I've got an education outfitter who is fitting out the robotics lab of one college, and they want a small two-legged walking robot, legs only, that students can program, abuse and repair. If it works there, we'd build about 20 a year. It has to walk 2 m across a flat lab floor in 30 seconds or less and run for an hour of lessons on a charge. It should also notice a wall ahead and show its state with lights. The course is written around the Uno R3 board format (68.6 x 53.3 mm, standard holes and headers), so it must carry one of those.

Keep it under 1.5 kg so one hand can catch it. The display bays are 370 mm high, 250 wide and 250 deep, and it must stand in one with all its leads on. Supply is 12 V, able to give the drives 64 W. The rooms are dry, 15 to 30 °C. Students will also run single joints from the lab's 8 V bench supplies and stall them, and the structure has to survive that. When a joint dies, they should be able to swap it with hand tools.

Parts and materials should stay under 400 euros a robot, so no money for tooling at these numbers. We're a small prototype workshop: a laser cutter, a bench mill and lathe, a soldering bench, a few desktop printers and a vacuum former. We have local sheet-metal and moulding firms on call, and the usual hobby-robotics and electronics distributors.

---

**How many joints to drive**

Walking 2 m in 30 s means 67 mm/s. Each leg must swing fore and aft, change length and move the weight sideways. That takes hip roll, hip pitch, knee and ankle pitch, so four drives a leg.

The open question is the sideways tilt of the foot. When a leg leans 10° to shift the weight, a rigid ankle puts an 80 mm wide sole on its edge, with the other side 14 mm up. A driven ankle roll cures that, but takes ten servos. A leg link with its servo weighs about 85 g, so two more bring my 1.35 kg estimate to 1.52 kg, over the limit, and add to the largest item in the cost. I leave the foot on a free pivot, and the floor levels it. The price is that the foot gives no sideways hold until it reaches a stop, so each step has to be timed to the body's rocking.

**Torque**

The whole robot weighs 13.2 N. With its weight line one full 60 mm link away from a pitch axis, that joint holds 13.2 × 0.060 = 0.79 N m. The ankle holds at most 13.2 × 0.061 = 0.81 N m before the robot tips over its toe. On one leg, with the other hanging straight, hip roll carries the 0.7 kg body at 38 mm and that 0.32 kg leg at 76 mm, which makes 0.50 N m.

A metal-geared serial bus servo gives 1.75 N m at stall on 7 V. I count half of that, 0.875 N m, as continuous, so one type serves all eight joints. The ankle comes within a tenth of that guess, so its heating has to be measured before release. It reports its angle, and a leg needs one signal wire instead of four. Its own bearings carry the output. On the far side an idler disc turns on a boss of the case, so each link is held on both sides.

**Forks around the servos**

The servo is the bone of each link. A fork holds the discs of one servo, and a cap on the same piece holds the tail of the next. The 60 mm link is 20.4 mm of fork throat, a 4.5 mm plate and 35.1 mm of case.

Bent aluminium would be stiffer, but a cap at one end and a fork at the other take two blanks and a joint per link. Moulding even the commonest piece, at 80 a year, cannot repay a tool. I print every piece of structure that we make ourselves in PLA. That serves the 400 euros, and the college can reprint what it breaks.

The cheeks are 20 wide and 4 mm thick, and printed so that the layers run through their roots. On the 8 V bench supply a servo stalls at 1.9 N m, and the driven cheek takes it all because the idler turns freely. Through the screw holes the section modulus is about 190 mm³, so 1,900 / 190 = 10 MPa. Four screws on a 14 mm circle take 1,900 / (4 × 7) = 68 N each. The weakest place I find is the hip bracket, whose fork stands crosswise to its cap. Its 20 x 4.5 mm bridge twists at 1,900 / (0.28 × 20 × 4.5²) = 17 MPa. I have no strength for our prints to set against that, and the sum leaves out layer bond, the notch at the cheek's root and repeated stalls. So I will stall the first bracket on the bench many times, and the bridge must be thicker if it cracks.

**Feet**

Each foot is a cross, 61 mm to the toe, 41 to the heel, 50 outboard and 30 inboard of the pivot. The roll axes are 76.4 mm apart, so the short inner prongs leave 16.4 mm between the feet when the legs hang straight. At 50 mm they would overlap. The pivot is an M4 screw through two lugs. The yoke meets the inner prong at 34° one way and two rubber bumpers at 18° the other way.

**Where the pack goes**

An hour of walking, at my estimate of up to 3 A on 7 V, is 21 Wh plus losses. A 12 V, 3,000 mAh pack holds 36 Wh and measures 105 x 63 x 24 mm.

- On end on the deck, with its plug, it brings the robot on straight legs to 252 + 105 + 25 = 382 mm, too tall for the bay.
- Flat on the deck it buries the controller's place and lifts 190 g by some 36 mm.
- Behind the pelvis with its 63 mm side across, it reaches 31.5 mm from the middle, while the thighs' inner faces are at 15.2 mm. A leg swinging back would hit it.

So it stands behind the pelvis with its narrow side forward. It then reaches 12 mm from the middle and leaves about 3 mm to each straight leg. A sleeve guides it, a hook carries it from below, and a thumb screw keeps it in. A leg folded far back can still meet the sleeve, which is 32.6 mm wide, or on the right the 12 V inlet and its lead, so the controller must keep the legs off them.

**Current**

A 10 A regulator set to 7 V gives 70 W, above the 64 W asked. Eight stalled servos would want 8 × 2.4 = 19.2 A. At half torque they take 9.6 A, so the controller must hold the sum of all joints to 10 / 2.4 × 1.75 = 7.3 N m.

Each leg has its own 5 A fuse and a 0.5 mm² trunk, with a soldered drop to every servo. Chained servo leads would save that soldering, but the first 3 A plug would carry up to 9.6 A. Folds of spare lead lie in clips at hip, thigh and shank. All grounds meet at the regulator's minus, so motor current does not return through the logic.

**Boards and senses**

The deck is 120 x 79.5 x 6 mm and carries the Uno-format board on four bosses. A two-layer board plugs in above it, with the 12 V inlet and the lamp and sensor connections. An ultrasonic ranger looks out over the front edge. Two red lamps stand on stiff leads and two clear ones sit in the deck's front corners. The servo bus adapter and the leg fuses sit on a raised tray, because the two boards cover the middle of the deck.

**Assembly and repair**

Each leg builds up from the foot: yoke, servo, link, servo, link, servo, hip bracket. The roll servos go into the pelvis, and the hip forks are then pushed up over them. Deck, boards, harnesses, supply and pack follow. A leg servo comes out with eight fork screws, four case screws and one plug. The rear screws of the roll servos are reached through holes in the pack's sleeve, with pack and hook off.

**Check against the brief**

- 2 m in 30 s: to be tested. The planned step is 60 mm in 0.71 s, or 84 mm/s, which takes 24 s.
- One hour on a charge: to be tested. 36 Wh against about 23 W gives some 1.5 h.
- Wall sensing and lights: to be tested. Ranger and lamps are fitted, but their program is not yet written.
- Uno R3 board: met, on its standard holes and headers.
- Under 1.5 kg: met by estimate, 420 g of solid prints and 930 g of bought parts, 1.35 kg.
- Bay of 370 x 250 x 250 mm: met on straight legs with the drives on, about 335 high, 177 wide and 185 deep with leads.
- 12 V and 64 W: to be tested. The regulator is rated for 70 W, but a pack of this size with a 10 A output has yet to be confirmed with a supplier.
- 15 to 30 °C: to be tested in long sessions. The servos' cut-out is set to 50 °C to protect the PLA.
- Stall on 8 V: to be tested, 17 MPa at the worst section I have worked out.
- Joint swap with hand tools: met for every servo, once the new one has been given its bus number. A damaged harness needs a soldering iron.
- Abuse: falls are not worked out. The first robot has to be tipped over on every side, and what breaks made stronger.
- 400 euros: not costed, so the parts list must be priced before we release it. Eight drives instead of ten, one servo type and untooled prints serve it.

These weak spots stay open: there are no brakes, so the legs sag when power goes, and to stand in its bay switched off it needs a prop, which isn't in the model yet. The rocker on the pack is the only stop, and the college has yet to be asked if that will do. No sensor feels balance, so the gait depends on its timing and its heading will wander. If it strays too far in the 2 m test, it needs a gyro. The torque limit lives in software, and one or two blocked joints will not open a leg's fuse, which leaves them to the controller and the servo's cut-out. Unless that proves itself on a blocked joint, each servo needs its own fuse.

design.py (build123d, millimetres) builds the pieces and their assembly, and ends with product, the parts list, where each made piece names the folder of its shop programs. Its other words: bodies: what moves as one, the first standing still; joins: how the copies of a body hold; joints: a tree, each at 0 in the pose drawn; stops: copies that meet at the end of a range; cables: drawn only; order: each copy with the way it comes from, and how far; show: about six seconds of the product at work; yearly: how many are made in a year; spec: the ratings, loads, sizes and flows of such a product; drives: what moves each axis; balances: it walks, flies, swims or balances. Part 1 of 3:

FILE: design.py
"""Eight-servo walking biped: printed PLA forks on serial bus servos, with a free pivot over each foot."""
import functools
import math

from build123d import *


# ---- Skeleton. x is the robot's left, y its back.
HIP_X = 38.2  # each roll axis from the middle
LINK = 60  # roll to hip pitch, thigh and shank
ANKLE_DROP = 29.5  # ankle axis to foot pivot
PIVOT_Z = 15  # foot pivot above the sole
LEAN = 6.4  # pelvis, forward
STANCE = {1: {"roll": -24.4, "hip": -61.2, "knee": 84.7}, -1: {"roll": -5.7, "hip": -28.3, "knee": 106.9}}
SIDES = {1: "left", -1: "right"}
PITCH_LIMIT = {"hip": 118, "knee": 118, "ankle": 120}  # each way from the straight leg; of the servo's 120, hip and knee lose 2 where the links would meet
ROLL_IN, ROLL_OUT = 13, 88  # the hip bracket then stays 0.6 clear; the controller keeps a leg off the other leg, the pack and the leads
FOOT_IN, FOOT_OUT = 34, 18  # until the yoke meets the inner prong, and the bumpers

# ---- Bus servo. Its axis is x, the socket side +x, and the case runs toward +z.
SERVO_STALL = {6: 1.6, 7: 1.75, 8: 1.9}  # N m at each voltage
BUS_VOLTS, SERVO_SPEED = 7, 350  # degrees a second without load
SERVO_PEAK = SERVO_STALL[BUS_VOLTS]
SERVO_TORQUE = SERVO_PEAK / 2  # what it holds for good
STALL_AMPS, SUPPLY_AMPS, LEG_AMPS = 2.4, 10, 5  # one servo; pack, barrel plugs, main fuse and regulator; the fuse of one leg
SERVO_W, SERVO_NOSE, SERVO_TAIL = 24.7, 10.1, 35.1
SOCKET_FACE, GEAR_FACE, NOSE_FACE = 16.2, 17, 14.7
NOSE_STEP, NOSE_CHAMFER = 5.5, 2.5
HUMP_FACE, HUMP_W, HUMP_Z = 18, 15, (18.5, 30)
SEAMS = (5, -7.8)
STATUS_X, STATUS_LENS = 13.4, (2, 2.4, 0.6)  # the blue lamp in the nose
CASE_HOLE_Y, CASE_HOLE_LOW = 10.2, 8.3
CASE_HOLE_Z = {1: 32.8, -1: 29.2}  # socket side, gear side
SOCKET_Z, SOCKET_Y, SOCKET_FLOOR = 14.5, 5.3, 9
PLUG = (9.8, 3.8, 7.5)  # three poles, 2.5 mm pitch
PLUG_PITCH = 2.5
SPLINE_D, SPLINE_ROOT, SPLINE_TEETH = 5.9, 5.4, 25
SPLINE_X = (13, 16)
DISC_D, DISC_IN, DISC_OUT, DISC_SEAT = 20, 15, 19, 16.9
DISC_CIRCLE = 14
IDLER_BOSS_D, IDLER_BOSS_X, IDLER_SEAT = 6, 16.6, 16.3  # the idler disc floats 0.3 each way, which takes up the width of a printed fork

# ---- Holes for the small screws
PILOT, CLEAR, HEAD_ROOM = 1.7, 2.4, 4.6  # M2.2 thread-forming and M2
INSERT_D, M3_INSERT_D, INSERT_L = 3, 4, 4  # knurled heat-set inserts
M3_CLEAR, M3_HEAD_ROOM, M4_CLEAR = 3.4, 6.4, 4.3
DRIVER_ROOM = 5.6
LEAD_IN = 0.5
PLAY, SNUG = 0.3, 0.1  # between a print and what slides into it, or is pushed in and screwed

# ---- Forks and caps
FORK_OUT, CHEEK_W, CHEEK_EDGE, FORK_ROOT = 23, 20, 1.2, 3.5
FORK_FLOOR = 20.4  # below the fork's axis
CHEEK_SEAT, CHEEK_BORE = 21.6, 4.6  # the blunt screws take 3.4 of the 4 mm disc, 3.1 of it in full thread, and stay 0.9 off the case
CRADLE_H, CRADLE_W, CRADLE_T = 1.2, 14, 2  # a crescent inside each cheek, on which the disc's rim stops with the holes in line
HIP_BLEND = 3  # between the hip bracket's cap and its bridge
CAP_UNDER = LINK - SERVO_TAIL
CAP_EDGE = 2
SKIRT_KNEE, SKIRT_END, SKIRT_TIP = 31.6, 40.1, 20.4
CASE_SEAT = 19.6  # under the heads of the screws into a servo's case
POCKET_FACE = SOCKET_FACE + SNUG  # the screws draw both skirts onto the case, so that all four carry its torque
YOKE_SHOULDER, YOKE_SLOPE_END, YOKE_NECK, YOKE_BLEND = 23.8, 27.6, 8, 5
LUG_D = 18

# ---- Foot. The sole is z = 0 and the pivot runs along y.
FOOT_T, FOOT_EDGE, FOOT_TIP_R, FOOT_CROTCH_R = 8, 1.8, 5, 3
FOOT_RIB = 0.2  # each terrace on the two long prongs is one layer high
TOE, TOE_W, TOE_T = 61, 19, 4.5
HEEL, HEEL_W, HEEL_T = 41, 19, 5.5
OUTER, OUTER_W, OUTER_T, OUTER_ROUND = 50, 21, 5.5, 4
INNER, INNER_W, INNER_T = 30, 18, 4.5
ROOT_X, ROOT_OUT_Y, ROOT_IN_Y = 15, 20, 12
LUG_IN, LUG_OUT, LUG_BLEND = CHEEK_W / 2 + 0.4, 21, 1.5
WASHER_SEAT, HEAD_BORE = 16.2, 9.6
BUMPER_X, BUMPER_Y, BUMPER_D, BUMPER_H, BUMPER_WEB = 15.5, 6.2, 8.5, 5.6, 1.1

# ---- Pelvis and deck, about the middle of the roll axes
PELVIS_X, PELVIS_Y, PELVIS_LOW, PELVIS_R = 15, 22.5, 14.8, 4
PELVIS_POCKET_FACE = SOCKET_FACE + PLAY  # its walls don't spring as the skirts do, so the roll servos slide in with play and seat on their gear side
DECK_Z, DECK_T = 22, 6
DECK_TOP = DECK_Z + DECK_T
DECK_X, DECK_FRONT, DECK_BACK, DECK_R = 60, -39.5, 40, 18
NOTCH_W, NOTCH_END = 18, -28
DECK_SEAT = DECK_Z + 3.8  # under the sunk M2 heads
PELVIS_SCREWS = [(-10.5, -12), (10.5, -12), (0, 12)]
HOLDER_SCREWS = [(-9, 17.2), (9, 17.2), (0, -2)]  # x and z, in the back of the pelvis
RANGER_SCREWS = [(-13, -32.7), (13, -32.7)]
ADAPTER_SCREWS = [(20, 36), (31, 36)]
DECK_LAMPS = [(49, -27), (-49, -27)]
CABLE_SLOT_X, CABLE_SLOT_Y, CABLE_SLOT = 51, -11, (20, 8)  # every plug of the ranger's, the lamps' and the legs' leads passes it

# ---- Controller (Uno R3 outline, holes and headers) and the shield over it
PCB_T, PITCH, PIN = 1.6, 2.54, 0.64
GRIP = 0.04  # by which a sprung contact is narrower than its pin
UNO_AT, UNO_SIZE, UNO_BOSS = (-33, -27), (68.6, 53.3), 2
UNO_Z = DECK_TOP + UNO_BOSS
UNO_HOLES = [(UNO_AT[0] + x, UNO_AT[1] + y) for x, y in ((13.97, 2.54), (15.24, 50.8), (66.04, 7.62), (66.04, 35.56))]
UNO_ROWS = [(n, UNO_AT[0] + x, UNO_AT[1] + y) for n, x, y in ((8, 36.83, 2.54), (6, 57.15, 2.54), (8, 54.61, 50.8), (10, 30.23, 50.8))]  # ways, middle
HEADER_H, HEADER_BAR, PIN_OUT, PIN_TAIL = 8.5, 2.54, 6, 3  # socket; bar, mating length and tail of a pin header
SPACER_L = 15
SHIELD_Z = DECK_TOP + SPACER_L
SHIELD_TOP = SHIELD_Z + PCB_T
SHIELD_X, SHIELD_Y, SHIELD_R = 45, (-28, 32), 2
SHIELD_HOLE, LEAD_HOLE = 3.2, 1
SPACERS = [(x, y) for x in (-41, 41) for y in (-24, 28)]
JUMPER_SOCKETS = {"Jumper": (6, 24, -19), "Lamp": (5, 5, -19)}  # ways and middle. Keyed XH sockets, 2.5 mm pitch: neither takes the other's plug
XH_SOCKET, XH_PLUG, XH_FLOOR, XH_KEY = (4.9, 5.75, 7), (3.2, 4.1, 7.8), 2, 1  # length beyond the outer poles, width, height
JACK_AT = (-45, -6)  # mouth of the shield's 12 V inlet, a 5.5 x 2.1 board socket of the DC-005 pattern
JACK_BODY, JACK_BLOCK, JACK_FRONT, JACK_AXIS, JACK_MOUTH = (9, 14.5, 11), 3.5, 13.7, 6.5, 6.4
JACK_TABS = [(0, 0, 0), (0, -6, 0), (4.7, -3, 90)]  # x, y and turn of the tabs: centre pin, sleeve, switch
JACK_TAB, JACK_SLOT = (2.4, 0.4, 3.5), (3, 1)
DC_BARREL, DC_DEPTH = (5.5, 2), 9.5  # sleeve and centre pin. Every barrel plug is 5.5 x 2.1 with +12 V in the centre, so a mix-up does no harm
RED_LAMPS, LAMP_TURN, LAMP_RISE, LAMP_REACH = [(3, -6), (33, -7)], -45, 32, 14

# ---- Ranger, bus adapter, regulator and pack
RANGER_SIZE, BARREL_D, BARREL_L, BARREL_X, BARREL_Z = (45, 20), 16, 12, 13, 11
BARREL_BORE, MESH_Z = 12.4, 8
RANGER_PIN_Y = DECK_FRONT + 3.5
RANGER_HOLES = [(x * (RANGER_SIZE[0] / 2 - 1.8), RANGER_SIZE[1] / 2 + z * (RANGER_SIZE[1] / 2 - 1.8)) for x, z in ((1, -1), (-1, 1), (1, 1), (-1, -1))]  # the first two take screws
HOUSING_TOP, HOUSING_L, HOUSING_RIB = DECK_TOP - 0.7, 14, 1
TAIL, TAIL_ROOM = 1.6, 2.2  # chips and solder tails on the back of a bought board, and the room left for them
RANGER_POST, RANGER_RAIL, RANGER_PAD, RANGER_PILOT = 6, 5, 3.6, 1.2
NUT_H, LOCK_L = 1.6, 15  # M2 nut, and the nylon spacer that locks it
ADAPTER_AT, ADAPTER_SIZE, ADAPTER_Z = (8, 5), (42, 27), 58.5
ADAPTER_SOCKETS = [(4, 7), (10.5, 7), (4, 20)]
ADAPTER_TERMINAL, ADAPTER_SERIAL, ADAPTER_CAP, ADAPTER_LINK = (38, 6.5), (24, 24.5), (13, 20), (32, 5)
TRAY_T, TRAY_RIM, TRAY_LEDGE, PEDESTAL = 6, 2, 1.2, (19, 7)
TRAY_WASHER, TRAY_OFFSET = (2.7, 8, 0.8), 2.2  # three washers reach 1.8 over the adapter, which has no holes
TRAY_SCREWS = [(18, -TRAY_OFFSET), (12, ADAPTER_SIZE[1] + TRAY_OFFSET), (34, ADAPTER_SIZE[1] + TRAY_OFFSET)]
LEG_FUSES = {1: (-12, 27, 180), -1: (-20, 7, 0)}  # x, y and turn, on a shelf of the tray
TERMINAL, TERMINAL_ENTRY = (7.6, 10, 10), 3.5
REGULATOR_SIZE, REGULATOR_HOLES, BOSS_D, BOSS_H = (60, 28), (54.8, 22.8), 5, 4
# The pack stands with a narrow side to the pelvis. At its full height it fills the slit behind the left roll servo and the deck
PACK, PACK_FRONT, PACK_LOW, PACK_R = (24, 63, 105), 35, -49, 3
PACK_Y, PACK_TOP = PACK_FRONT + PACK[1] / 2, PACK_LOW + PACK[2]
PACK_PANEL = (42, 74, 0.3)  # sunk in its left face
PACK_USB_Y, PACK_JACK_Y, PACK_SWITCH_Y = 16, 4, -14  # from its middle. The rocker is at the front, where a finger on it doesn't tip the robot over its heels
HOLDER_WALL, HOLDER_END, HOLDER_BAND, HOLDER_SEAT = 4, 8, (-15.6, 12), 6
HOLDER_X, HOLDER_BACK = PACK[0] / 2 + PLAY + HOLDER_WALL, PACK_FRONT + PACK[1] + PLAY + HOLDER_END
SPINE_W, SPINE_T, LEDGE_L, LEDGE_T, HOOK_LIP = 20, 7, 16, 6, 3
HOOK_SCREWS = [(-6.5, 0.5), (6.5, 0.5), (0, -10.5)]  # x and z
EYE_L, EYE_H, EYE_D, EYE_SLIT = 7, 7.5, 4, 2.8  # the 12 V lead is pressed into it through the slit
EYE_Y = HOLDER_BACK + SPINE_T + PLAY + EYE_D / 2
REGULATOR_AT, FUSE_AT = (71.5, 36), (93, 8)  # y and z on the holder's right wall
FUSE_BODY, FUSE_EYE, FUSE_EYE_T = (22, 12, 10), 10, 2
KEEPER_Z, KEEPER_LUG, KEEPER_BOSS = PACK_TOP + 2, 13, 1.5  # the thumb screw reaches 3.7 over the pack
INLET_AT, INLET_TILT, INLET_D, INLET_L = (-35, 68, -28), 28, 10, 24
INLET_NECK, INLET_GROOVE, INLET_RING, INLET_TOP = 6, 2.5, (9, 2), 31  # the socket's moulded neck, with one ring on it, and where it ends
SADDLE_W, SADDLE_T, SADDLE_LOW, SADDLE_SEAT, SADDLE_GAP = 25, 8, 14, 4, 0.4  # the inlet's saddle and its cap
SADDLE_SCREWS = [(-8.5, 23), (8.5, 23)]  # across and along the socket
STRAIGHT_PLUG_L, ANGLED_PLUG_DROP, ANGLED_PLUG_L = 25, 12, 20  # barrel plugs
USB_SHELL = (12, 4.5, 12)  # the pack's USB-A port, which stays free
CLIP_L, CLIP_W, CLIP_H, CLIP_WALL = 13, 12, 10, 1.1
CLIP_HOOK, CLIP_MOUTH, CLIP_PAD = 10, 1, (9, 0.5)  # the hook is narrower than its base, and the adhesive pad lies at the open side
CLIP_Z = 17.5  # on the outer cheek
BRIDGE_EDGE = 1.3  # under the hip bracket's cheeks
HIP_CLIP_Y = BRIDGE_EDGE - FORK_OUT + CLIP_PAD[0] - CLIP_W + CLIP_HOOK / 2  # the whole pad lies on the bridge's flat, and a wire has 2.35 between hook and servo to reach the mouth
WIRE, JUMPER_WIRE, POWER_WIRE = 1.4, 1.3, 1.7  # thin-wall wire of 0.5 mm2 (11 A), 0.25 mm2 and 0.75 mm2 (14 A)
DC_LEAD = 3.3  # 2 x 0.75 mm2, for all that the main fuse passes

LOW = (Align.CENTER, Align.CENTER, Align.MIN)
CUT = Mode.SUBTRACT


def block(xs, ys, zs, mode=Mode.ADD):
    """A box between two values on each axis."""
    with Locations(tuple(sum(v) / 2 for v in (xs, ys, zs))):
        Box(*(abs(b - a) for a, b in (xs, ys, zs)), mode=mode)


def rods(axis, places, d, span, mode=Mode.ADD):
    """Round bosses or holes along an axis; places are in the other two coordinates, in the order x, y, z."""
    k = "xyz".index(axis)
    turn = ((0, 90, 0), (90, 0, 0), (0, 0, 0))[k]
    with Locations(*[(*p[:k], sum(span) / 2, *p[k:]) for p in places]):
        Cylinder(d / 2, abs(span[1] - span[0]), rotation=turn, mode=mode)


def both(v):
    return (-v, v)


def about(middle, size):
    return (middle - size / 2, middle + size / 2)


def ways(n, middle=0, pitch=PITCH):
    return [middle + (k - (n - 1) / 2) * pitch for k in range(n)]


def rim(face):
    return face.outer_wire().edges()


AXIS = [(0, 0)]
DISC_HOLES = [(DISC_CIRCLE / 2 * math.cos(math.radians(a)), DISC_CIRCLE / 2 * math.sin(math.radians(a))) for a in (45, 135, 225, 315)]


# ======== Printed pieces
def fork(underside, eye=False):
    """Two round-ended cheeks on a bridge, about the joint's axis x. underside: corners (x, z, radius) from the cheek to the middle."""
    half = [(DISC_OUT, -FORK_FLOOR, FORK_ROOT), (DISC_OUT, CHEEK_W, 0), (FORK_OUT, CHEEK_W, 0), *underside]
    corners = half + [(-x, z, r) for x, z, r in reversed(half)]
    with BuildPart() as part:
        with BuildSketch(Plane.XZ) as profile:
            Polygon(*[c[:2] for c in corners], align=None)
            if eye:
                with Locations(Pos(0, -ANKLE_DROP) * Rot(0, 0, 90)):
                    Circle(LUG_D / 2)
            for x, z, r in corners:
                if r:
                    fillet(profile.vertices().sort_by_distance((x, z, 0))[0], r)
        extrude(amount=CHEEK_W / 2, both=True)
        with BuildSketch(Plane.YZ):
            Circle(CHEEK_W / 2)
            Rectangle(CHEEK_W, LINK, align=(Align.CENTER, Align.MAX))
        extrude(amount=FORK_OUT, both=True, mode=Mode.INTERSECT)
        sides = [f for f in part.faces() if f.center().Z > 0 and f.geom_type == GeomType.CYLINDER or abs(abs(f.center().Y) - CHEEK_W / 2) < 1e-6]
        outline = [e for f in sides for e in f.edges() if sum(any(e.is_same(o) for o in g.edges()) for g in sides) == 1 and len(e.vertices()) == 2]
        fillet([e for e in outline if e.center().Z < 0 or e.geom_type == GeomType.CIRCLE], CHEEK_EDGE)
        for x in (-DISC_OUT, DISC_OUT - CRADLE_H):
            with BuildSketch(Plane.YZ.offset(x)):
                Circle(DISC_D / 2 + SNUG + CRADLE_T)
                Circle(DISC_D / 2 + SNUG, mode=CUT)
                Rectangle(CRADLE_W, DISC_D, align=(Align.CENTER, Align.MAX), mode=Mode.INTERSECT)
            extrude(amount=CRADLE_H)
    return part.part


def cheek_holes(axis):
    """Four counterbored holes in each cheek, on the disc's 14 mm circle."""
    rods(axis, DISC_HOLES, CLEAR, both(FORK_OUT), CUT)
    for e in (1, -1):
        rods(axis, DISC_HOLES, CHEEK_BORE, (e * CHEEK_SEAT, e * (FORK_OUT + 1)), CUT)


@functools.cache
def cap():
    """The plate that stops on a servo's tail, with a skirt down each of its faces."""
    with BuildPart() as part:
        with BuildSketch(Plane.XZ) as profile:
            half = [(FORK_OUT, -FORK_FLOOR), (FORK_OUT, -SKIRT_KNEE), (SKIRT_TIP, -SKIRT_END)]
            Polygon(*half, *[(-x, z) for x, z in reversed(half)], align=None)
            fillet(profile.vertices().group_by(Axis.Y)[-1], CAP_EDGE + 0.2)
            fillet(profile.vertices().group_by(Axis.Y)[0], CAP_EDGE + 0.2)
        extrude(amount=SERVO_W / 2, both=True)
        fillet([e for f in part.faces().filter_by(Axis.Y) for e in f.edges()], CAP_EDGE)
        with BuildSketch(Plane.XZ):
            Polygon((POCKET_FACE, -CAP_UNDER), (-GEAR_FACE, -CAP_UNDER), (-GEAR_FACE, LEAD_IN - SKIRT_END), (-GEAR_FACE - LEAD_IN, -SKIRT_END),
                    (POCKET_FACE + LEAD_IN, -SKIRT_END), (POCKET_FACE, LEAD_IN - SKIRT_END), align=None)
        extrude(amount=SERVO_W, both=True, mode=CUT)
        block((0, HUMP_FACE + PLAY), both(HUMP_W / 2 + PLAY), (HUMP_Z[1] + PLAY - LINK, -LINK), CUT)
    return part.part


def skirt_holes():
    """Two screws through each skirt; their counterbores open to the side."""
    for e in (1, -1):
        z = CASE_HOLE_Z[e] - LINK
        places = [(y, z) for y in both(CASE_HOLE_Y)]
        rods("x", places, CLEAR, (e * NOSE_FACE, e * FORK_OUT), CUT)
        rods("x", places, HEAD_ROOM, (e * CASE_SEAT, e * (FORK_OUT + 1)), CUT)
        for y in (1, -1):
            block((e * CASE_SEAT, e * (FORK_OUT + 1)), (y * CASE_HOLE_Y, y * SERVO_W), about(z, HEAD_ROOM), CUT)


def make_leg_segment():
    with BuildPart() as part:
        add(cap())
        add(fork([(FORK_OUT, -CAP_UNDER, 0)]))
        cheek_holes("x")
        skirt_holes()
    return part.part


def make_hip_bracket():
    corner = (CHEEK_W / 2, SERVO_W / 2)
    with BuildPart() as blends:
        with BuildSketch(Plane.XY.offset(-CAP_UNDER)) as web:
            Rectangle(2 * (corner[0] + HIP_BLEND), 2 * (corner[1] + HIP_BLEND))
            Rectangle(2 * (corner[0] + 2 * HIP_BLEND), 2 * (corner[1] - 0.1))
            Rectangle(2 * (corner[0] - 0.1), 2 * (corner[1] + 2 * HIP_BLEND))
            with GridLocations(2 * (corner[0] + HIP_BLEND), 2 * (corner[1] + HIP_BLEND), 2, 2):
                Circle(HIP_BLEND + 0.1, mode=CUT)
        extrude(amount=CAP_UNDER - FORK_FLOOR)
        fillet(rim(blends.faces().sort_by(Axis.Z)[-1]), CAP_EDGE)
    with BuildPart() as part:
        add(cap())
        add(blends.part)
        add(fork([(FORK_OUT, -CAP_UNDER, BRIDGE_EDGE)]), rotation=(0, 0, 90))
        cheek_holes("y")
        skirt_holes()
    return part.part


def make_ankle_yoke():
    with BuildPart() as part:
        add(fork([(FORK_OUT, -YOKE_SHOULDER, FORK_ROOT + 1), (YOKE_NECK, -YOKE_SLOPE_END, YOKE_BLEND)], eye=True))
        cheek_holes("x")
        rods("y", [(0, -ANKLE_DROP)], M4_CLEAR, both(CHEEK_W), CUT)
        chamfer([e for e in part.edges().filter_by(GeomType.CIRCLE) if abs(e.radius - M4_CLEAR / 2) < 1e-6], 0.4)
    return part.part


def foot_lug(outer):
    """A round-topped lug in front of the yoke's eye, blended into the plate."""
    with BuildPart() as lug:
        with BuildSketch(Plane.XZ.offset(LUG_IN)):
            with Locations((0, PIVOT_Z)):
                Circle(LUG_D / 2)
                Rectangle(LUG_D, PIVOT_Z - 2, align=(Align.CENTER, Align.MAX))
        extrude(amount=outer - LUG_IN)
        fillet(lug.faces().sort_by(Axis.Y)[0].edges().sort_by(Axis.Z)[1:], LUG_BLEND)
        chamfer(lug.faces().sort_by(Axis.Y)[-1].edges().sort_by(Axis.Z)[1:], LEAD_IN)
        with BuildSketch(Plane.XZ.offset(LUG_IN + LEAD_IN)):
            with Locations((0, FOOT_T)):
                Rectangle(LUG_D + 2 * LUG_BLEND, 2 * LUG_BLEND)
            with Locations(*[(x, FOOT_T + LUG_BLEND) for x in both(LUG_D / 2 + LUG_BLEND)]):
                Circle(LUG_BLEND, mode=CUT)
        extrude(amount=outer - LUG_IN - LEAD_IN - LUG_BLEND)
    return lug.part


@functools.cache
def make_left_foot():
    far = 2 * TOE
    with BuildPart() as part:
        with BuildSketch() as plan:
            tips = [(-TOE_W / 2, -TOE), (TOE_W / 2, -TOE), (OUTER, -OUTER_W / 2), (OUTER, OUTER_W / 2), (HEEL_W / 2, HEEL), (-HEEL_W / 2, HEEL), (-INNER, INNER_W / 2), (-INNER, -INNER_W / 2)]
            roots = [(ROOT_X, -ROOT_OUT_Y), (ROOT_X, ROOT_OUT_Y), (-ROOT_X, ROOT_IN_Y), (-ROOT_X, -ROOT_IN_Y)]
            Polygon(*[p for k in range(4) for p in (tips[2 * k], tips[2 * k + 1], roots[k])], align=None)
            for corners, r in ((tips, FOOT_TIP_R), (roots, FOOT_CROTCH_R)):
                fillet([plan.vertices().sort_by_distance((*p, 0))[0] for p in corners], r)
        extrude(amount=FOOT_T)
        # each prong slopes down to its tip
        slopes = ((Plane.YZ, -LUG_OUT - 4, -TOE, TOE_T), (Plane.XZ, ROOT_X + 7, OUTER, OUTER_T), (Plane.YZ, LUG_OUT + 4, HEEL, HEEL_T), (Plane.XZ, -ROOT_X - 4, -INNER, INNER_T))
        for plane, start, tip, t in slopes:
            with BuildSketch(plane) as slope:
                Polygon((0, FOOT_T), (start, FOOT_T), (2 * tip - start, 2 * t - FOOT_T), (2 * tip - start, FOOT_T + 1), (0, FOOT_T + 1), align=None)
                fillet(slope.vertices().sort_by_distance((start, FOOT_T, 0))[0], 12)
            extrude(amount=far, both=True, mode=CUT)
        tops = [f for f in part.faces() if f.normal_at().Z > 0.8]
        fillet([e for f in tops for e in f.edges() if sum(any(e.is_same(o) for o in g.edges()) for g in tops) == 1], FOOT_EDGE)
        chamfer(rim(part.faces().sort_by(Axis.Z)[0]), 0.3)
        with BuildSketch(Plane.XZ):  # the outer prong's tip rounds down
            with Locations((OUTER - OUTER_ROUND, OUTER_T - OUTER_ROUND + 0.2)):
                Rectangle(FOOT_T, FOOT_T, align=(Align.MIN, Align.MIN))
                Circle(OUTER_ROUND + 0.2, mode=CUT)
        extrude(amount=OUTER_W, both=True, mode=CUT)
        for plane, start, tip, t in slopes[:2]:  # ribs across the toe and the outer prong
            run = (tip - start) * FOOT_RIB / (FOOT_T - t)
            treads = [(start + (k + end - 0.25) * run, FOOT_T - (k + 1) * FOOT_RIB) for k in range(math.ceil((FOOT_T - t) / FOOT_RIB) + 1) for end in (0, 1)]
            with BuildSketch(plane):
                Polygon((treads[0][0], FOOT_T + 1), *treads, (treads[-1][0], FOOT_T + 1), align=None)
            extrude(amount=far, both=True, mode=CUT)
        add(foot_lug(LUG_OUT))
        add(foot_lug(WASHER_SEAT), rotation=(0, 0, 180))
        pivot = [(0, PIVOT_Z)]
        rods("y", pivot, LUG_D + 1, both(LUG_IN), CUT)  # room for the yoke's eye
        rods("y", pivot, M4_CLEAR, both(LUG_OUT), CUT)
        rods("y", pivot, HEAD_BORE, (-WASHER_SEAT, -LUG_OUT - 1), CUT)
        bumpers = [(BUMPER_X, y) for y in both(BUMPER_Y)]
        rods("z", bumpers, INSERT_D, (FOOT_T - INSERT_L, FOOT_T), CUT)
        rods("z", bumpers, CLEAR, (0, FOOT_T), CUT)
    return part.part


def make_right_foot():
    with BuildPart() as part:
        add(make_left_foot())
        mirror(about=Plane.YZ, mode=Mode.REPLACE)
    return part.part


def insert_holes(axis, places, d, clear, face):
    rods(axis, places, d, (face - INSERT_L, face), CUT)
    rods(axis, places, clear, (face - INSERT_L - 2, face), CUT)


def make_pelvis():
    web, pocket = HIP_X - SERVO_TAIL, SERVO_W / 2 + PLAY
    with BuildPart() as part:
        with BuildSketch(Plane.XZ) as front:
            with Locations((0, DECK_Z)):
                Rectangle(2 * PELVIS_X, DECK_Z + PELVIS_LOW, align=(Align.CENTER, Align.MAX))
            fillet(front.vertices().group_by(Axis.Y)[0], PELVIS_R)
        extrude(amount=PELVIS_Y, both=True)
        fillet([e for f in part.faces().filter_by(Axis.Y) for e in f.edges().sort_by(Axis.Z)[:-1]], 1.5)
        for s in (1, -1):
            block((s * web, s * HIP_X), (-PELVIS_POCKET_FACE, GEAR_FACE), both(pocket), CUT)
            block((s * (PELVIS_X - 2.5), s * HIP_X), (-PELVIS_POCKET_FACE, GEAR_FACE), (-pocket, -PELVIS_LOW), CUT)
            with BuildSketch():  # lead-in
                start, flare = s * (PELVIS_X - LEAD_IN), 2 * LEAD_IN
                Polygon((start, -PELVIS_POCKET_FACE), (start + s * flare, -PELVIS_POCKET_FACE - flare), (start + s * flare, GEAR_FACE + flare), (start, GEAR_FACE), align=None)
            extrude(amount=pocket, both=True, mode=CUT)
            block((s * (HIP_X - HUMP_Z[1] - PLAY), s * HIP_X), (-HUMP_FACE - PLAY, 0), both(HUMP_W / 2 + PLAY), CUT)
        for e in (1, -1):
            places = [(x, z) for x in both(HIP_X - CASE_HOLE_Z[e]) for z in both(CASE_HOLE_Y)]
            rods("y", places, CLEAR, (-e * NOSE_FACE, -e * PELVIS_Y), CUT)
            rods("y", places, HEAD_ROOM, (-e * CASE_SEAT, -e * PELVIS_Y), CUT)
        insert_holes("z", PELVIS_SCREWS, INSERT_D, CLEAR, DECK_Z)
        insert_holes("y", HOLDER_SCREWS, M3_INSERT_D, M3_CLEAR, PELVIS_Y)
    return part.part


def make_deck():
    with BuildPart() as part:
        with BuildSketch(Plane.XY.offset(DECK_Z)) as plan:
            with Locations((0, DECK_FRONT)):
                Rectangle(2 * DECK_X, DECK_BACK - DECK_FRONT, align=(Align.CENTER, Align.MIN))
            fillet(plan.vertices().group_by(Axis.Y)[0], DECK_R)
            fillet(plan.vertices().group_by(Axis.Y)[-1], 3)
            with Locations(*[(x, CABLE_SLOT_Y) for x in both(CABLE_SLOT_X)]):
                SlotOverall(*CABLE_SLOT, rotation=90, mode=CUT)
            with Locations((0, NOTCH_END)):  # for the ranger's plug
                Rectangle(NOTCH_W, DECK_BACK, align=(Align.CENTER, Align.MAX), mode=CUT)
            with Locations((0, RANGER_PIN_Y + PITCH / 2 + PLAY)):  # a tongue that the plug's ribs meet if it is turned round
                Rectangle(4 * PITCH, NOTCH_W, align=(Align.CENTER, Align.MIN))
            with Locations((0, PACK_FRONT - 2 * PLAY)):  # for the pack
                Rectangle(PACK[0] + 4 * PLAY, PACK[1], align=(Align.CENTER, Align.MIN), mode=CUT)
        extrude(amount=DECK_T)
        chamfer([e for f in part.faces().filter_by(Axis.Z) for e in f.edges()], LEAD_IN)
        through = (DECK_Z, DECK_TOP)
        rods("z", UNO_HOLES, 6, (DECK_TOP, UNO_Z))
        rods("z", UNO_HOLES, PILOT, (DECK_Z + 0.8, UNO_Z), CUT)
        rods("z", PELVIS_SCREWS + RANGER_SCREWS + ADAPTER_SCREWS, CLEAR, through, CUT)
        rods("z", PELVIS_SCREWS, HEAD_ROOM, (DECK_SEAT, DECK_TOP), CUT)
        rods("z", SPACERS, M3_CLEAR, through, CUT)
        rods("z", DECK_LAMPS, 4, through, CUT)
    return part.part


def make_ranger_holder():
    # A rail with two posts behind the ranger, which bears on four corner pads, clear of its chips and pins
    face = DECK_FRONT + PCB_T
    front, back = face + TAIL_ROOM, face + TAIL_ROOM + RANGER_POST
    holes = [(x, DECK_TOP + z) for x, z in RANGER_HOLES]
    with BuildPart() as part:
        with BuildSketch(Plane.XZ.offset(-front)) as frame:
            with Locations((0, DECK_TOP)):
                Rectangle(*RANGER_SIZE, align=(Align.CENTER, Align.MIN))
            with Locations((0, DECK_TOP + RANGER_RAIL)):
                Rectangle(RANGER_SIZE[0] - 2 * RANGER_POST, RANGER_SIZE[1], align=(Align.CENTER, Align.MIN), mode=CUT)
            fillet(frame.vertices().group_by(Axis.Y)[1], 1)
        extrude(amount=-RANGER_POST)
        for x, z in holes:
            block(about(x, RANGER_PAD), (face, front), about(z, RANGER_PAD))
        rail = (DECK_TOP, DECK_TOP + RANGER_RAIL)
        block(both(2.5 * PITCH), (front, RANGER_PIN_Y + PITCH / 2 + PLAY), rail, CUT)  # room for the header
        rods("y", holes[:2], RANGER_PILOT, (face, back - 2), CUT)
        rods("z", RANGER_SCREWS, CLEAR, rail, CUT)
    return part.part


LEG_FUSE_AT = {s: Pos(x, y, ADAPTER_Z) * Rot(0, 0, turn) for s, (x, y, turn) in LEG_FUSES.items()}


def make_adapter_holder():
    """A tray on a pedestal behind the shield. The adapter lies on its ledge, with room under it for the solder tails; a shelf beside it carries the legs' fuses."""
    (x, y), (long, wide) = ADAPTER_AT, ADAPTER_SIZE
    px, py = sum(p[0] for p in ADAPTER_SCREWS) / 2, ADAPTER_SCREWS[0][1]
    under, top, back = ADAPTER_Z - TRAY_T, ADAPTER_Z + PCB_T, py + PEDESTAL[1] / 2
    clamps = [(x + u, y + v) for u, v in TRAY_SCREWS]
    eyes = [tuple((place * Pos(0, FUSE_EYE, 0)).position)[:2] for place in LEG_FUSE_AT.values()]
    depth = (y - TRAY_RIM, y + wide + TRAY_RIM)
    with BuildPart() as part:
        block((LEG_FUSES[-1][0] - FUSE_BODY[0] / 2, x + long + TRAY_RIM), depth, (under, top))
        fillet(part.edges().filter_by(Axis.Z), TRAY_RIM)
        block((-DECK_X, x - TRAY_RIM), depth, (ADAPTER_Z, top), CUT)
        with BuildSketch(Plane.YZ.offset(px)):
            Polygon((back, DECK_TOP), (back, ADAPTER_Z), (back - PEDESTAL[1] - 6, ADAPTER_Z), (back - PEDESTAL[1] - 6, under), (back - PEDESTAL[1], under - 6), (back - PEDESTAL[1], DECK_TOP), align=None)
        extrude(amount=PEDESTAL[0] / 2, both=True)
        rods("z", clamps, TRAY_WASHER[1] - 1, (under, top))
        rods("z", eyes, BOSS_D, (ADAPTER_Z, ADAPTER_Z + BOSS_H))
        block((x - PLAY, x + long + PLAY), (y - PLAY, y + wide + PLAY), (ADAPTER_Z, top), CUT)
        block((x + TRAY_LEDGE, x + long - TRAY_LEDGE), (y + TRAY_LEDGE, y + wide - TRAY_LEDGE), (ADAPTER_Z - TAIL_ROOM, top), CUT)
        rods("z", clamps + eyes, PILOT, (under, ADAPTER_Z + BOSS_H), CUT)
        rods("z", ADAPTER_SCREWS, PILOT, (DECK_TOP, DECK_TOP + 9), CUT)
    return part.part


INLET = Pos(*INLET_AT) * Rot(0, INLET_TILT, 0)  # mouth of the 12 V inlet, which looks down
REGULATOR_SCREWS = [(x, y) for x in both(REGULATOR_HOLES[0] / 2) for y in both(REGULATOR_HOLES[1] / 2)]
WALL_SCREWS = [(REGULATOR_AT[0] + y, REGULATOR_AT[1] + z) for y, z in REGULATOR_SCREWS] + [(FUSE_AT[0], FUSE_AT[1] - FUSE_EYE)]


def inlet_room():
    """The socket's room in saddle and cap. It leaves a shoulder in the groove of the neck: the body bears on it when the plug is pushed in, the ring when it is pulled."""
    ring = INLET_L + INLET_GROOVE
    rods("z", AXIS, INLET_D, (0, INLET_L), CUT)
    rods("z", AXIS, INLET_NECK + 4 * SNUG, (0, INLET_TOP), CUT)
    rods("z", AXIS, INLET_RING[0] + 2 * PLAY, (ring - PLAY, ring + INLET_RING[1] + PLAY), CUT)


def make_battery_holder():
    # A sleeve on the back of the pelvis, with a tall right wall for regulator, fuse and thumb screw. All of it rises from one flat underside
    inside, front, back = HOLDER_X - HOLDER_WALL, PACK_FRONT - PLAY, HOLDER_BACK - HOLDER_END
    (low, high), top = HOLDER_BAND, DECK_Z - PLAY
    start, shoulder = DECK_BACK + 2 * PLAY, REGULATOR_AT[1] + REGULATOR_SIZE[1] / 2 + 1  # of the tall wall
    with BuildPart() as part:
        with BuildSketch(Plane.YZ):
            Polygon((PELVIS_Y, low), (HOLDER_BACK, low), (HOLDER_BACK, high), (start + top - high, high), (start, top), (PELVIS_Y, top), align=None)
        extrude(amount=HOLDER_X, both=True)
        with Locations(INLET):  # saddle for the 12 V inlet, which leans against the wall
            block((0, SADDLE_W), both(SADDLE_W / 2), (0, INLET_TOP))
            inlet_room()
            rods("x", SADDLE_SCREWS, PILOT, (0, 10.5), CUT)
        block(both(inside), (front, back), (low, top), CUT)
        with BuildSketch(Plane.YZ.offset(-inside)) as wall:
            Polygon((start, high), (HOLDER_BACK, high), (HOLDER_BACK, shoulder), (start, shoulder), align=None)
            fillet(wall.vertices().group_by(Axis.Y)[-1], 3)
            with Locations((PACK_Y, KEEPER_Z)):
                Circle(KEEPER_LUG / 2)
                Rectangle(KEEPER_LUG, KEEPER_Z - shoulder, align=(Align.CENTER, Align.MAX))
            fillet([wall.vertices().sort_by_distance((y, shoulder, 0))[0] for y in about(PACK_Y, KEEPER_LUG)], 3)
        extrude(amount=-HOLDER_WALL)
        with BuildSketch(Plane.YZ):  # lead-in
            Polygon((back, high - 1), (back + 1, high), (back, high), align=None)
        extrude(amount=inside, both=True, mode=CUT)
        rods("x", WALL_SCREWS, BOSS_D, (-HOLDER_X - BOSS_H, -HOLDER_X))
        for y, z in WALL_SCREWS:  # a gusset under each boss
            with BuildSketch(Plane.XZ.offset(-y)):
                Polygon((-HOLDER_X, z), (-HOLDER_X - BOSS_H, z), (-HOLDER_X - BOSS_H, z - BOSS_D / 2), (-HOLDER_X, z - BOSS_D / 2 - BOSS_H), align=None)
            extrude(amount=BOSS_D / 2, both=True)
        rods("x", WALL_SCREWS, PILOT, (-HOLDER_X - BOSS_H, -inside - 1), CUT)
        keeper, seat = [(PACK_Y, KEEPER_Z)], -HOLDER_X - KEEPER_BOSS
        with Locations(Pos(-HOLDER_X, *keeper[0]) * Rot(0, -90, 0)):
            Cone(KEEPER_LUG / 2 - 0.5, KEEPER_LUG / 2 - 0.5 - KEEPER_BOSS, KEEPER_BOSS, align=LOW)
        rods("x", keeper, M3_INSERT_D, (seat, seat + INSERT_L), CUT)
        rods("x", keeper, M3_CLEAR, (seat, -inside), CUT)
        rods("y", HOLDER_SCREWS, M3_CLEAR, (PELVIS_Y, front), CUT)
        rods("y", HOLDER_SCREWS, M3_HEAD_ROOM, (PELVIS_Y + HOLDER_SEAT, HOLDER_BACK), CUT)
        for x in both(HIP_X - CASE_HOLE_Z[-1]):  # ways for a driver to the roll servos' screws
            rods("y", [(x, z) for z in both(CASE_HOLE_Y)], DRIVER_ROOM, (PELVIS_Y, HOLDER_BACK), CUT)
            block(about(x, DRIVER_ROOM), (back, HOLDER_BACK), (CASE_HOLE_Y, high), CUT)
        rods("y", HOOK_SCREWS, PILOT, (back + 1.2, HOLDER_BACK), CUT)
        split(bisect_by=Plane.XY.offset(low))
    return part.part


def make_inlet_cap():
    # The outer half of the inlet's seat, about the socket's mouth. Its screws shut the gap to the saddle, which squeezes the soft socket against turning
    with BuildPart() as part:
        block((-SADDLE_T, -SADDLE_GAP), both(SADDLE_W / 2), (SADDLE_LOW, INLET_TOP))
        fillet(part.edges().filter_by(Axis.X), CAP_EDGE)
        chamfer(rim(part.faces().sort_by(Axis.X)[0]), LEAD_IN)
        inlet_room()
        rods("x", SADDLE_SCREWS, CLEAR, (-SADDLE_T, 0), CUT)
        rods("x", SADDLE_SCREWS, HEAD_ROOM, (-SADDLE_T, -SADDLE_SEAT), CUT)
    return part.part


def make_battery_hook():
    # It hangs by its lip on the sleeve's back wall and reaches under the pack
    (low, high), back = HOLDER_BAND, HOLDER_BACK - HOLDER_END
    outer, under, lip = HOLDER_BACK + SPINE_T, PACK_LOW - LEDGE_T, back + 1.5
    with BuildPart() as part:
        with BuildSketch(Plane.YZ) as side:
            Polygon((lip, high), (HOLDER_BACK, high), (HOLDER_BACK, low - PLAY), (back, low - PLAY), (back, PACK_LOW), (back - LEDGE_L, PACK_LOW), (back - LEDGE_L, under), (HOLDER_BACK, under),
                    (outer, low - SPINE_T), (outer, high - EYE_H), (outer + EYE_L, high - EYE_H), (outer + EYE_L, high), (outer, high), (outer - HOOK_LIP, high + HOOK_LIP), (lip, high + HOOK_LIP), align=None)
            fillet(side.vertices().group_by(Axis.X)[-1], 2)
            fillet(side.vertices().group_by(Axis.Y)[0], 3)
        extrude(amount=SPINE_W / 2, both=True)
        rods("z", [(0, EYE_Y)], EYE_D, (high - EYE_H, high), CUT)
        block((-SPINE_W, 0), about(EYE_Y, EYE_SLIT), (high - EYE_H, high), CUT)
        rods("y", HOOK_SCREWS, CLEAR, (HOLDER_BACK, outer), CUT)
    return part.part


# ======== The shield
UNO_PINS = [(x, y) for n, middle, y in UNO_ROWS for x in ways(n, middle)]
JUMPER_PINS = [[(x, y) for x in ways(n, middle, PLUG_PITCH)] for n, middle, y in JUMPER_SOCKETS.values()]
LAMP_PINS = [[(x + k * math.cos(math.radians(LAMP_TURN)), y + k * math.sin(math.radians(LAMP_TURN))) for k in ways(2)] for x, y in RED_LAMPS]
JACK = Pos(JACK_AT[0] + JACK_FRONT, JACK_AT[1]) * Rot(0, 0, -90)
JACK_SLOTS = [(JACK_AT[0] + JACK_FRONT + y, JACK_AT[1] - x, 90 - turn) for x, y, turn in JACK_TABS]


def make_shield():
    with BuildPart() as part:
        with BuildSketch():
            with Locations((0, sum(SHIELD_Y) / 2)):
                RectangleRounded(2 * SHIELD_X, SHIELD_Y[1] - SHIELD_Y[0], SHIELD_R)
            for places, d in ((SPACERS, SHIELD_HOLE), (UNO_PINS + sum(JUMPER_PINS + LAMP_PINS, []), LEAD_HOLE)):
                with Locations(*places):
                    Circle(d / 2, mode=CUT)
            with Locations(*[Pos(x, y) * Rot(0, 0, turn) for x, y, turn in JACK_SLOTS]):
                SlotOverall(*JACK_SLOT, mode=CUT)
        extrude(amount=PCB_T)
    return part.part


# ======== Bought: the bus servo
def spline():
    step = math.pi / SPLINE_TEETH
    with BuildSketch(Plane.YZ) as sketch:
        Polygon(*[((SPLINE_ROOT if k % 2 else SPLINE_D) / 2 * math.cos(k * step), (SPLINE_ROOT if k % 2 else SPLINE_D) / 2 * math.sin(k * step)) for k in range(2 * SPLINE_TEETH)], align=None)
    return sketch.sketch


SOCKET_BOX = ((SOCKET_FLOOR - 1, SOCKET_FACE - 1), both(SOCKET_Y + PLUG[0] / 2 + 0.7), about(SOCKET_Z, PLUG[1] + 1.4))
STATUS_BOX = (about(STATUS_X, STATUS_LENS[0]), about(0, STATUS_LENS[1]), (-SERVO_NOSE, STATUS_LENS[2] - SERVO_NOSE))


def make_servo_case():
    with BuildPart() as part:
        with BuildSketch(Plane.YZ.offset(-GEAR_FACE)) as outline:
            with Locations((0, -SERVO_NOSE)):
                Rectangle(SERVO_W, SERVO_NOSE + SERVO_TAIL, align=(Align.CENTER, Align.MIN))
            chamfer(outline.vertices().group_by(Axis.Y)[0], NOSE_CHAMFER)
            fillet(outline.vertices().group_by(Axis.Y)[-1], 1.5)
        extrude(amount=GEAR_FACE + SOCKET_FACE)
        for x in SEAMS:  # between the three parts of the case
            with BuildSketch(Plane.YZ.offset(x)):
                add(outline.sketch_local)
                add(offset(outline.sketch_local, -0.25, kind=Kind.INTERSECTION, mode=Mode.PRIVATE), mode=CUT)
            extrude(amount=0.3, mode=CUT)
        for e in (1, -1):
            block((e * NOSE_FACE, e * DISC_OUT), both(SERVO_W), (-SERVO_W, NOSE_STEP), CUT)
            rods("x", AXIS, DISC_D + 1.2, (e * NOSE_FACE, e * DISC_OUT), CUT)
            rods("x", [(y, z) for y in both(CASE_HOLE_Y) for z in (CASE_HOLE_Z[e], CASE_HOLE_LOW)], PILOT, (e * 10, e * DISC_OUT), CUT)
        with BuildSketch(Plane.XZ):  # hump over the motor
            Polygon((SOCKET_FACE, HUMP_Z[0]), (HUMP_FACE, HUMP_Z[0] + 2), (HUMP_FACE, HUMP_Z[1]), (SOCKET_FACE, HUMP_Z[1]), align=None)
        extrude(amount=HUMP_W / 2, both=True)
        block((SOCKET_BOX[0][0], DISC_OUT), *SOCKET_BOX[1:], CUT)
        rods("x", [(y, -7) for y in both(9)], 3, (NOSE_FACE - 1.5, NOSE_FACE), CUT)  # wells of the case screws
        block(*STATUS_BOX, CUT)
        rods("x", AXIS, IDLER_BOSS_D, (NOSE_FACE, IDLER_BOSS_X))
        rods("x", AXIS, 3, (10, IDLER_BOSS_X), CUT)
        rods("x", AXIS, 9.6, (-NOSE_FACE, -SPLINE_X[0]), CUT)
        rods("x", AXIS, 6.06, (-SPLINE_X[0], -8), CUT)
        rods("x", AXIS, 18.4, (-8.45, -4.35), CUT)  # room of the output gear
    return part.part


def make_servo_output():
    with BuildPart() as part:
        rods("x", AXIS, 18, (-8.4, -4.4))
        rods("x", AXIS, 6, (-SPLINE_X[0], -8.4))
        extrude(Pos(-SPLINE_X[1], 0, 0) * spline(), SPLINE_X[1] - SPLINE_X[0], dir=(1, 0, 0))
        rods("x", AXIS, 3, (-SPLINE_X[1], -9.5), CUT)
    return part.part


def make_servo_lens():
    with BuildPart() as part:
        block(*STATUS_BOX)
    return part.part


def make_servo_socket():
    with BuildPart() as part:
        block(*SOCKET_BOX)
        for y in both(SOCKET_Y):
            block((SOCKET_FLOOR, SOCKET_FACE), about(y, PLUG[0]), about(SOCKET_Z, PLUG[1]), CUT)
            rods("x", [(v, SOCKET_Z) for v in ways(3, y, PLUG_PITCH)], 0.7, (SOCKET_FLOOR, SOCKET_FLOOR + 4))
    return part.part


def disc(e, seat):
    """The plate that both shaft discs share, on side e of the servo."""
    rods("x", AXIS, DISC_D, (e * DISC_IN, e * DISC_OUT))
    rods("x", DISC_HOLES, PILOT, (e * DISC_IN, e * DISC_OUT), CUT)
    rods("x", AXIS, 7.4, (e * seat, e * DISC_OUT), CUT)


def make_drive_disc():
    with BuildPart() as part:
        disc(-1, DISC_SEAT)
        chamfer([e for e in part.edges().filter_by(GeomType.CIRCLE) if e.radius > DISC_D / 2 - 0.1], 0.4)
        rods("x", AXIS, 9, (-DISC_IN, -SPLINE_X[0] - 0.2))
        extrude(Pos(-SPLINE_X[1], 0, 0) * spline(), SPLINE_X[1] - SPLINE_X[0], dir=(1, 0, 0), mode=CUT)
        rods("x", AXIS, 3.2, (-DISC_OUT, 0), CUT)
    return part.part


def make_idler_disc():
    with BuildPart() as part:
        disc(1, IDLER_SEAT)
        chamfer([e for e in part.edges().filter_by(GeomType.CIRCLE) if e.radius > DISC_D / 2 - 0.1], 0.4)
        rods("x", AXIS, IDLER_BOSS_D + 0.1, (DISC_IN, DISC_OUT), CUT)
    return part.part

def make_servo_plug():
    """It stands on the socket's floor, z = 0."""
    with BuildPart() as part:
        Box(*PLUG, align=LOW)
        poles = [(x, 0) for x in ways(3, 0, PLUG_PITCH)]
        rods("z", poles, 0.7, (0, 4.5), CUT)
        rods("z", poles, 1.6, (PLUG[2] - 1.5, PLUG[2]), CUT)
    return part.part


def make_cable_clip():
    """A hook on an adhesive pad, x = 0. The leads run along z; they come in over the base from +y, and lift the hook's tip."""
    r, floor, span = CLIP_HOOK / 2, CLIP_PAD[1] + CLIP_WALL, both(CLIP_L / 2)
    with BuildPart() as part:
        for inset, mode in ((0, Mode.ADD), (CLIP_WALL, CUT)):
            rods("z", [(CLIP_H - r, 0)], CLIP_HOOK - 2 * inset, span, mode)
            block((0, CLIP_H - r), (inset - r, 0), span, mode)
        block((0, floor + CLIP_MOUTH), (0, r), span, CUT)
        block((0, floor), (-r, CLIP_W - r), span)
        block((0, CLIP_PAD[1]), (-r, CLIP_W - r - CLIP_PAD[0]), span, CUT)
    return part.part


def make_bumper():
    with BuildPart() as part:
        Cylinder(BUMPER_D / 2, BUMPER_H, align=LOW)
        fillet(part.edges().sort_by(Axis.Z)[-1], 0.8)
        rods("z", AXIS, 5.2, (BUMPER_WEB, BUMPER_H), CUT)
        rods("z", AXIS, 2.2, (0, BUMPER_H), CUT)
    return part.part


# ======== Bought: boards, lamps, pack and plugs
def make_controller():
    (x, y), (long, wide) = UNO_AT, UNO_SIZE
    with BuildPart() as part:
        block((x, x + long), (y, y + wide), (0, PCB_T))
        rods("z", UNO_HOLES, 3.2, (0, PCB_T), CUT)
        for n, middle, row in UNO_ROWS:
            block(about(middle, n * PITCH), about(row, PITCH), (PCB_T, PCB_T + HEADER_H))
        with Locations(*[(*p, PCB_T + 1.5) for p in UNO_PINS]):
            Box(PIN, PIN, HEADER_H, align=LOW, mode=CUT)
        for xs, ys, high in (((-6.3, 10), (32, 44), 10.6), ((-1.8, 11.5), (3.3, 12.3), 10.6), ((29, 64), (12, 21.5), 6), ((14, 25), (24, 28.5), 3.5), ((3, 9), (46, 52), 3.5)):  # USB-B, jack, processor, crystal, reset
            block([x + v for v in xs], [y + v for v in ys], (PCB_T, PCB_T + high))
        block((x - 6.3, x + 2), about(y + 38, 8.4), about(PCB_T + 5.5, 7.6), CUT)
        rods("x", [(y + 7.8, PCB_T + 6.3)], 6.3, (x - 1.8, x + 7), CUT)
        rods("z", [(x + 18, y + 10), (x + 25, y + 10)], 6.3, (PCB_T, PCB_T + 5.5))
    return part.part


def make_pin_header(n):
    """A 2.54 mm pin header along y, on the board's face z = 0."""
    with BuildPart() as part:
        Box(PITCH, n * PITCH, HEADER_BAR, align=LOW)
        with Locations(*[(x, y, 0) for x in both(PITCH / 2) for y in ways(n - 1)]):  # where the strip snaps
            Box(PITCH / 4, PITCH / 4, HEADER_BAR, rotation=(0, 0, 45), align=LOW, mode=CUT)
        with Locations(*[(0, y, -PIN_TAIL) for y in ways(n)]):
            Box(PIN, PIN, PIN_TAIL + HEADER_BAR + PIN_OUT, align=LOW)
    return part.part


def make_xh_socket(n):
    """A shrouded header along x, on the board's face z = 0. Two slots in its front wall take the plug's keys."""
    span = (n - 1) * PLUG_PITCH
    with BuildPart() as part:
        Box(span + XH_SOCKET[0], *XH_SOCKET[1:], align=LOW)
        block(about(0, span + XH_PLUG[0] + SNUG), about(0, XH_PLUG[1] + SNUG), (XH_FLOOR, XH_SOCKET[2]), CUT)
        for x in both(span / 2):
            block(about(x, XH_KEY + PLAY), (-XH_SOCKET[1], 0), (XH_FLOOR + 1, XH_SOCKET[2]), CUT)
        with Locations(*[(x, 0, -PIN_TAIL) for x in ways(n, 0, PLUG_PITCH)]):
            Box(PIN, PIN, PIN_TAIL + XH_SOCKET[2] - 0.5, align=LOW)
    return part.part


def make_xh_plug(n):
    """It stands on the socket's floor, z = 0."""
    span, poles = (n - 1) * PLUG_PITCH, [(x, 0) for x in ways(n, 0, PLUG_PITCH)]
    with BuildPart() as part:
        Box(span + XH_PLUG[0], *XH_PLUG[1:], align=LOW)
        for x in both(span / 2):
            block(about(x, XH_KEY), (-XH_SOCKET[1] / 2, 0), (1.5, XH_PLUG[2]))
        with Locations(*poles):
            Box(PIN - GRIP, PIN - GRIP, 5, align=LOW, mode=CUT)
        rods("z", poles, 1.7, (XH_PLUG[2] - 2, XH_PLUG[2]), CUT)
    return part.part


def make_shield_jack():
    """About the centre pin's tab; the plug enters from -y."""
    wide, long, high = JACK_BODY
    with BuildPart() as part:
        block(both(wide / 2), (-JACK_FRONT, JACK_BLOCK - JACK_FRONT), (0, high))
        block(both(wide / 2), (-JACK_FRONT, long - JACK_FRONT), (0, JACK_AXIS))
        rods("y", [(0, JACK_AXIS)], 8.1, (-JACK_FRONT, long - JACK_FRONT))
        rods("y", [(0, JACK_AXIS)], JACK_MOUTH, (-JACK_FRONT, DC_DEPTH - JACK_FRONT), CUT)
        rods("y", [(0, JACK_AXIS)], DC_BARREL[1], (1 - JACK_FRONT, DC_DEPTH - JACK_FRONT))
        for x, y, turn in JACK_TABS:
            with Locations(Pos(x, y, -JACK_TAB[2]) * Rot(0, 0, turn)):
                Box(*JACK_TAB[:2], 2 * JACK_TAB[2] if turn else JACK_TAB[2], align=LOW)
    return part.part


def barrel_mouth(place, z, e):
    """The bore and centre pin of a 5.5 x 2.1 socket, from its mouth at z."""
    rods("z", [place], DC_BARREL[0], (z, z + e * DC_DEPTH), CUT)
    rods("z", [place], DC_BARREL[1], (z + e, z + e * DC_DEPTH))


def make_power_inlet():
    with BuildPart() as part:
        Cylinder(INLET_D / 2, INLET_L, align=LOW)
        chamfer(part.edges().filter_by(GeomType.CIRCLE), 0.6)
        rods("z", AXIS, INLET_NECK, (INLET_L, INLET_TOP))
        rods("z", AXIS, INLET_RING[0], (INLET_L + INLET_GROOVE, INLET_L + INLET_GROOVE + INLET_RING[1]))
        barrel_mouth((0, 0), 0, 1)
    return part.part


def barrel(out):
    """The sleeve of a plug, which points to +z and stands out of its socket by out."""
    rods("z", AXIS, DC_BARREL[0], (-out, DC_DEPTH))
    rods("z", AXIS, DC_BARREL[1], (0.5, DC_DEPTH), CUT)  # its sprung contact, closed on the pin


def make_straight_plug():
    with BuildPart() as part:
        barrel(1)
        rods("z", AXIS, 10, (-17, -1))
        fillet(part.edges().sort_by(Axis.Z)[0], 1.2)
        rods("z", AXIS, 5, (-STRAIGHT_PLUG_L, -17))
        for k in range(3):  # strain relief
            rods("z", AXIS, 8.4 - k, about(-18.7 - 2.5 * k, 1.6))
    return part.part


def make_angled_plug():
    tail = [(0, -ANGLED_PLUG_DROP)]
    with BuildPart() as part:
        barrel(4)
        rods("z", AXIS, 10, (-ANGLED_PLUG_DROP - 5, -4))
        fillet(part.edges().sort_by(Axis.Z)[0], 1.5)
        rods("x", tail, 8, (0, 11))
        rods("x", tail, 4.4, (11, ANGLED_PLUG_L))
        for k in range(4):  # strain relief
            rods("x", tail, 7.2 - 0.6 * k, about(12.5 + 2.2 * k, 1.3))
    return part.part


def make_pack():
    """About the middle of its underside."""
    thick, wide, top = PACK
    with BuildPart() as part:
        Box(*PACK, align=LOW)
        fillet(part.edges().filter_by(Axis.X), PACK_R)
        chamfer([e for f in part.faces().filter_by(Axis.X) for e in f.edges()], 0.8)
        block(both((USB_SHELL[0] - GRIP) / 2), about(PACK_USB_Y, USB_SHELL[1] - GRIP), (top - USB_SHELL[2] - 0.5, top), CUT)
        barrel_mouth((0, PACK_JACK_Y), top, -1)
        block(both(5), about(PACK_SWITCH_Y, 15), (top, top + 1.6))
        with BuildSketch(Plane.YZ):  # rocker switch
            Polygon((PACK_SWITCH_Y - 5.5, top + 1.6), (PACK_SWITCH_Y + 5.5, top + 1.6), (PACK_SWITCH_Y - 4, top + 4.4), align=None)
        extrude(amount=3.5, both=True)
        with BuildSketch(Plane.YZ.offset(thick / 2)):
            with Locations((0, top / 2)):
                RectangleRounded(*PACK_PANEL[:2], PACK_R)
        extrude(amount=-PACK_PANEL[2], mode=CUT)
        rods("x", [(y, top - 13) for y in ways(4, 0, 6)], 1.5, (thick / 2 - 0.5, thick / 2), CUT)  # charge lamps
        rods("x", [(y, z) for y in both(wide / 2 - 6) for z in (6, top - 6)], 5, (-thick / 2, 2 - thick / 2), CUT)  # wells of the case screws
    return part.part


def make_fuse_holder():
    """On its wall or shelf, z = 0, with its screw eye on a boss; the wires leave along x."""
    with BuildPart() as part:
        Box(*FUSE_BODY, align=LOW)
        fillet(part.edges().filter_by(Axis.X), 2)
        with BuildSketch(Plane.XY.offset(BOSS_H)):
            with Locations((0, FUSE_EYE)):
                Circle(3.5)
                Rectangle(7, FUSE_EYE, align=(Align.CENTER, Align.MAX))
                Circle(CLEAR / 2, mode=CUT)
        extrude(amount=FUSE_EYE_T)
        block(both(5.5), both(1.9), (FUSE_BODY[2] - 4, FUSE_BODY[2]), CUT)
    return part.part


def make_fuse():
    """The grip of a mini blade fuse, as it stands in its holder."""
    with BuildPart() as part:
        block(both(5.45), both(1.5), (FUSE_BODY[2] - 4, FUSE_BODY[2] + 3.5))
        block(both(5.45), both(1.8), (FUSE_BODY[2] + 3.5, FUSE_BODY[2] + 4.8))
    return part.part


def make_terminal():
    """Two-pole screw terminal, 5 mm pitch; the wires enter from +x."""
    with BuildPart() as part:
        Box(*TERMINAL, align=LOW)
        chamfer(part.edges().filter_by(Axis.Y).group_by(Axis.Z)[-1], 1.4)
        rods("z", [(0, y) for y in both(2.5)], 3.4, (TERMINAL[2] - 2, TERMINAL[2]), CUT)
        rods("z", [(0, y) for y in both(2.5)], 3, (TERMINAL[2] - 2, TERMINAL[2] - 0.5))  # slotted screw heads
        for y in both(2.5):
            block(both(1.5), about(y, 0.6), (TERMINAL[2] - 1.3, TERMINAL[2]), CUT)
            block((0, TERMINAL[0]), about(y, 3), about(TERMINAL_ENTRY, 3), CUT)
    return part.part


def make_adapter_board():
    """From its corner."""
    with BuildPart() as part:
        block((0, ADAPTER_SIZE[0]), (0, ADAPTER_SIZE[1]), (0, PCB_T))
        for x, y in ADAPTER_SOCKETS:
            block(about(x, PLUG[1] + 1.4), about(y, PLUG[0] + 1.4), (PCB_T, PCB_T + 7))
            block(about(x, PLUG[1]), about(y, PLUG[0]), (PCB_T + 1, PCB_T + 7), CUT)
            rods("z", [(x, v) for v in ways(3, y, PLUG_PITCH)], 0.7, (PCB_T + 1, PCB_T + 5))
        for xs, ys, high in (((36.5, 42), (16, 23.5), 2.8), ((20, 30), (16, 20), 1.6), ((21, 30), (8, 12), 1.6), ((15, 19), (4, 8), 1.6)):  # micro-USB and chips
            block(xs, ys, (PCB_T, PCB_T + high))
        block((38, 42), (16.4, 23.1), (PCB_T + 0.4, PCB_T + 2.4), CUT)
        rods("z", [ADAPTER_CAP], 5, (PCB_T, PCB_T + 11))
        block(about(ADAPTER_SERIAL[0], 4 * PITCH), about(ADAPTER_SERIAL[1], PITCH), (PCB_T, PCB_T + HEADER_BAR))
        header = [(x, ADAPTER_SERIAL[1]) for x in ways(4, ADAPTER_SERIAL[0])]
        block(about(ADAPTER_LINK[0], PITCH), about(ADAPTER_LINK[1], 2 * PITCH), (PCB_T, PCB_T + HEADER_BAR))  # two-pin header beside the terminal
        link = [(ADAPTER_LINK[0], y) for y in ways(2, ADAPTER_LINK[1])]
        with Locations(*[(*p, PCB_T + HEADER_BAR) for p in header[:3] + link]):  # the unused 5 V pin is clipped off, as the plug's key
            Box(PIN, PIN, PIN_OUT, align=LOW)
        rows = [(3, *p, PLUG_PITCH) for p in ADAPTER_SOCKETS] + [(2, *ADAPTER_TERMINAL, 5), (2, *ADAPTER_CAP, 2)]
        rods("z", header + link + [(x, v) for n, x, y, pitch in rows for v in ways(n, y, pitch)], 1.4, (-TAIL, 0))  # solder tails
    return part.part


def jumper_housing(contacts):
    """Four ways, with crimped contacts in those named; the mouth is z = 0 and the wires leave at +z."""
    Box(4 * PITCH, PITCH, HOUSING_L, align=LOW)
    poles = [(ways(4)[k], 0) for k in contacts]
    with Locations(*poles):
        Box(PIN - GRIP, PIN - GRIP, 7, align=LOW, mode=CUT)
    rods("z", poles, 1.7, (HOUSING_L - 2, HOUSING_L), CUT)
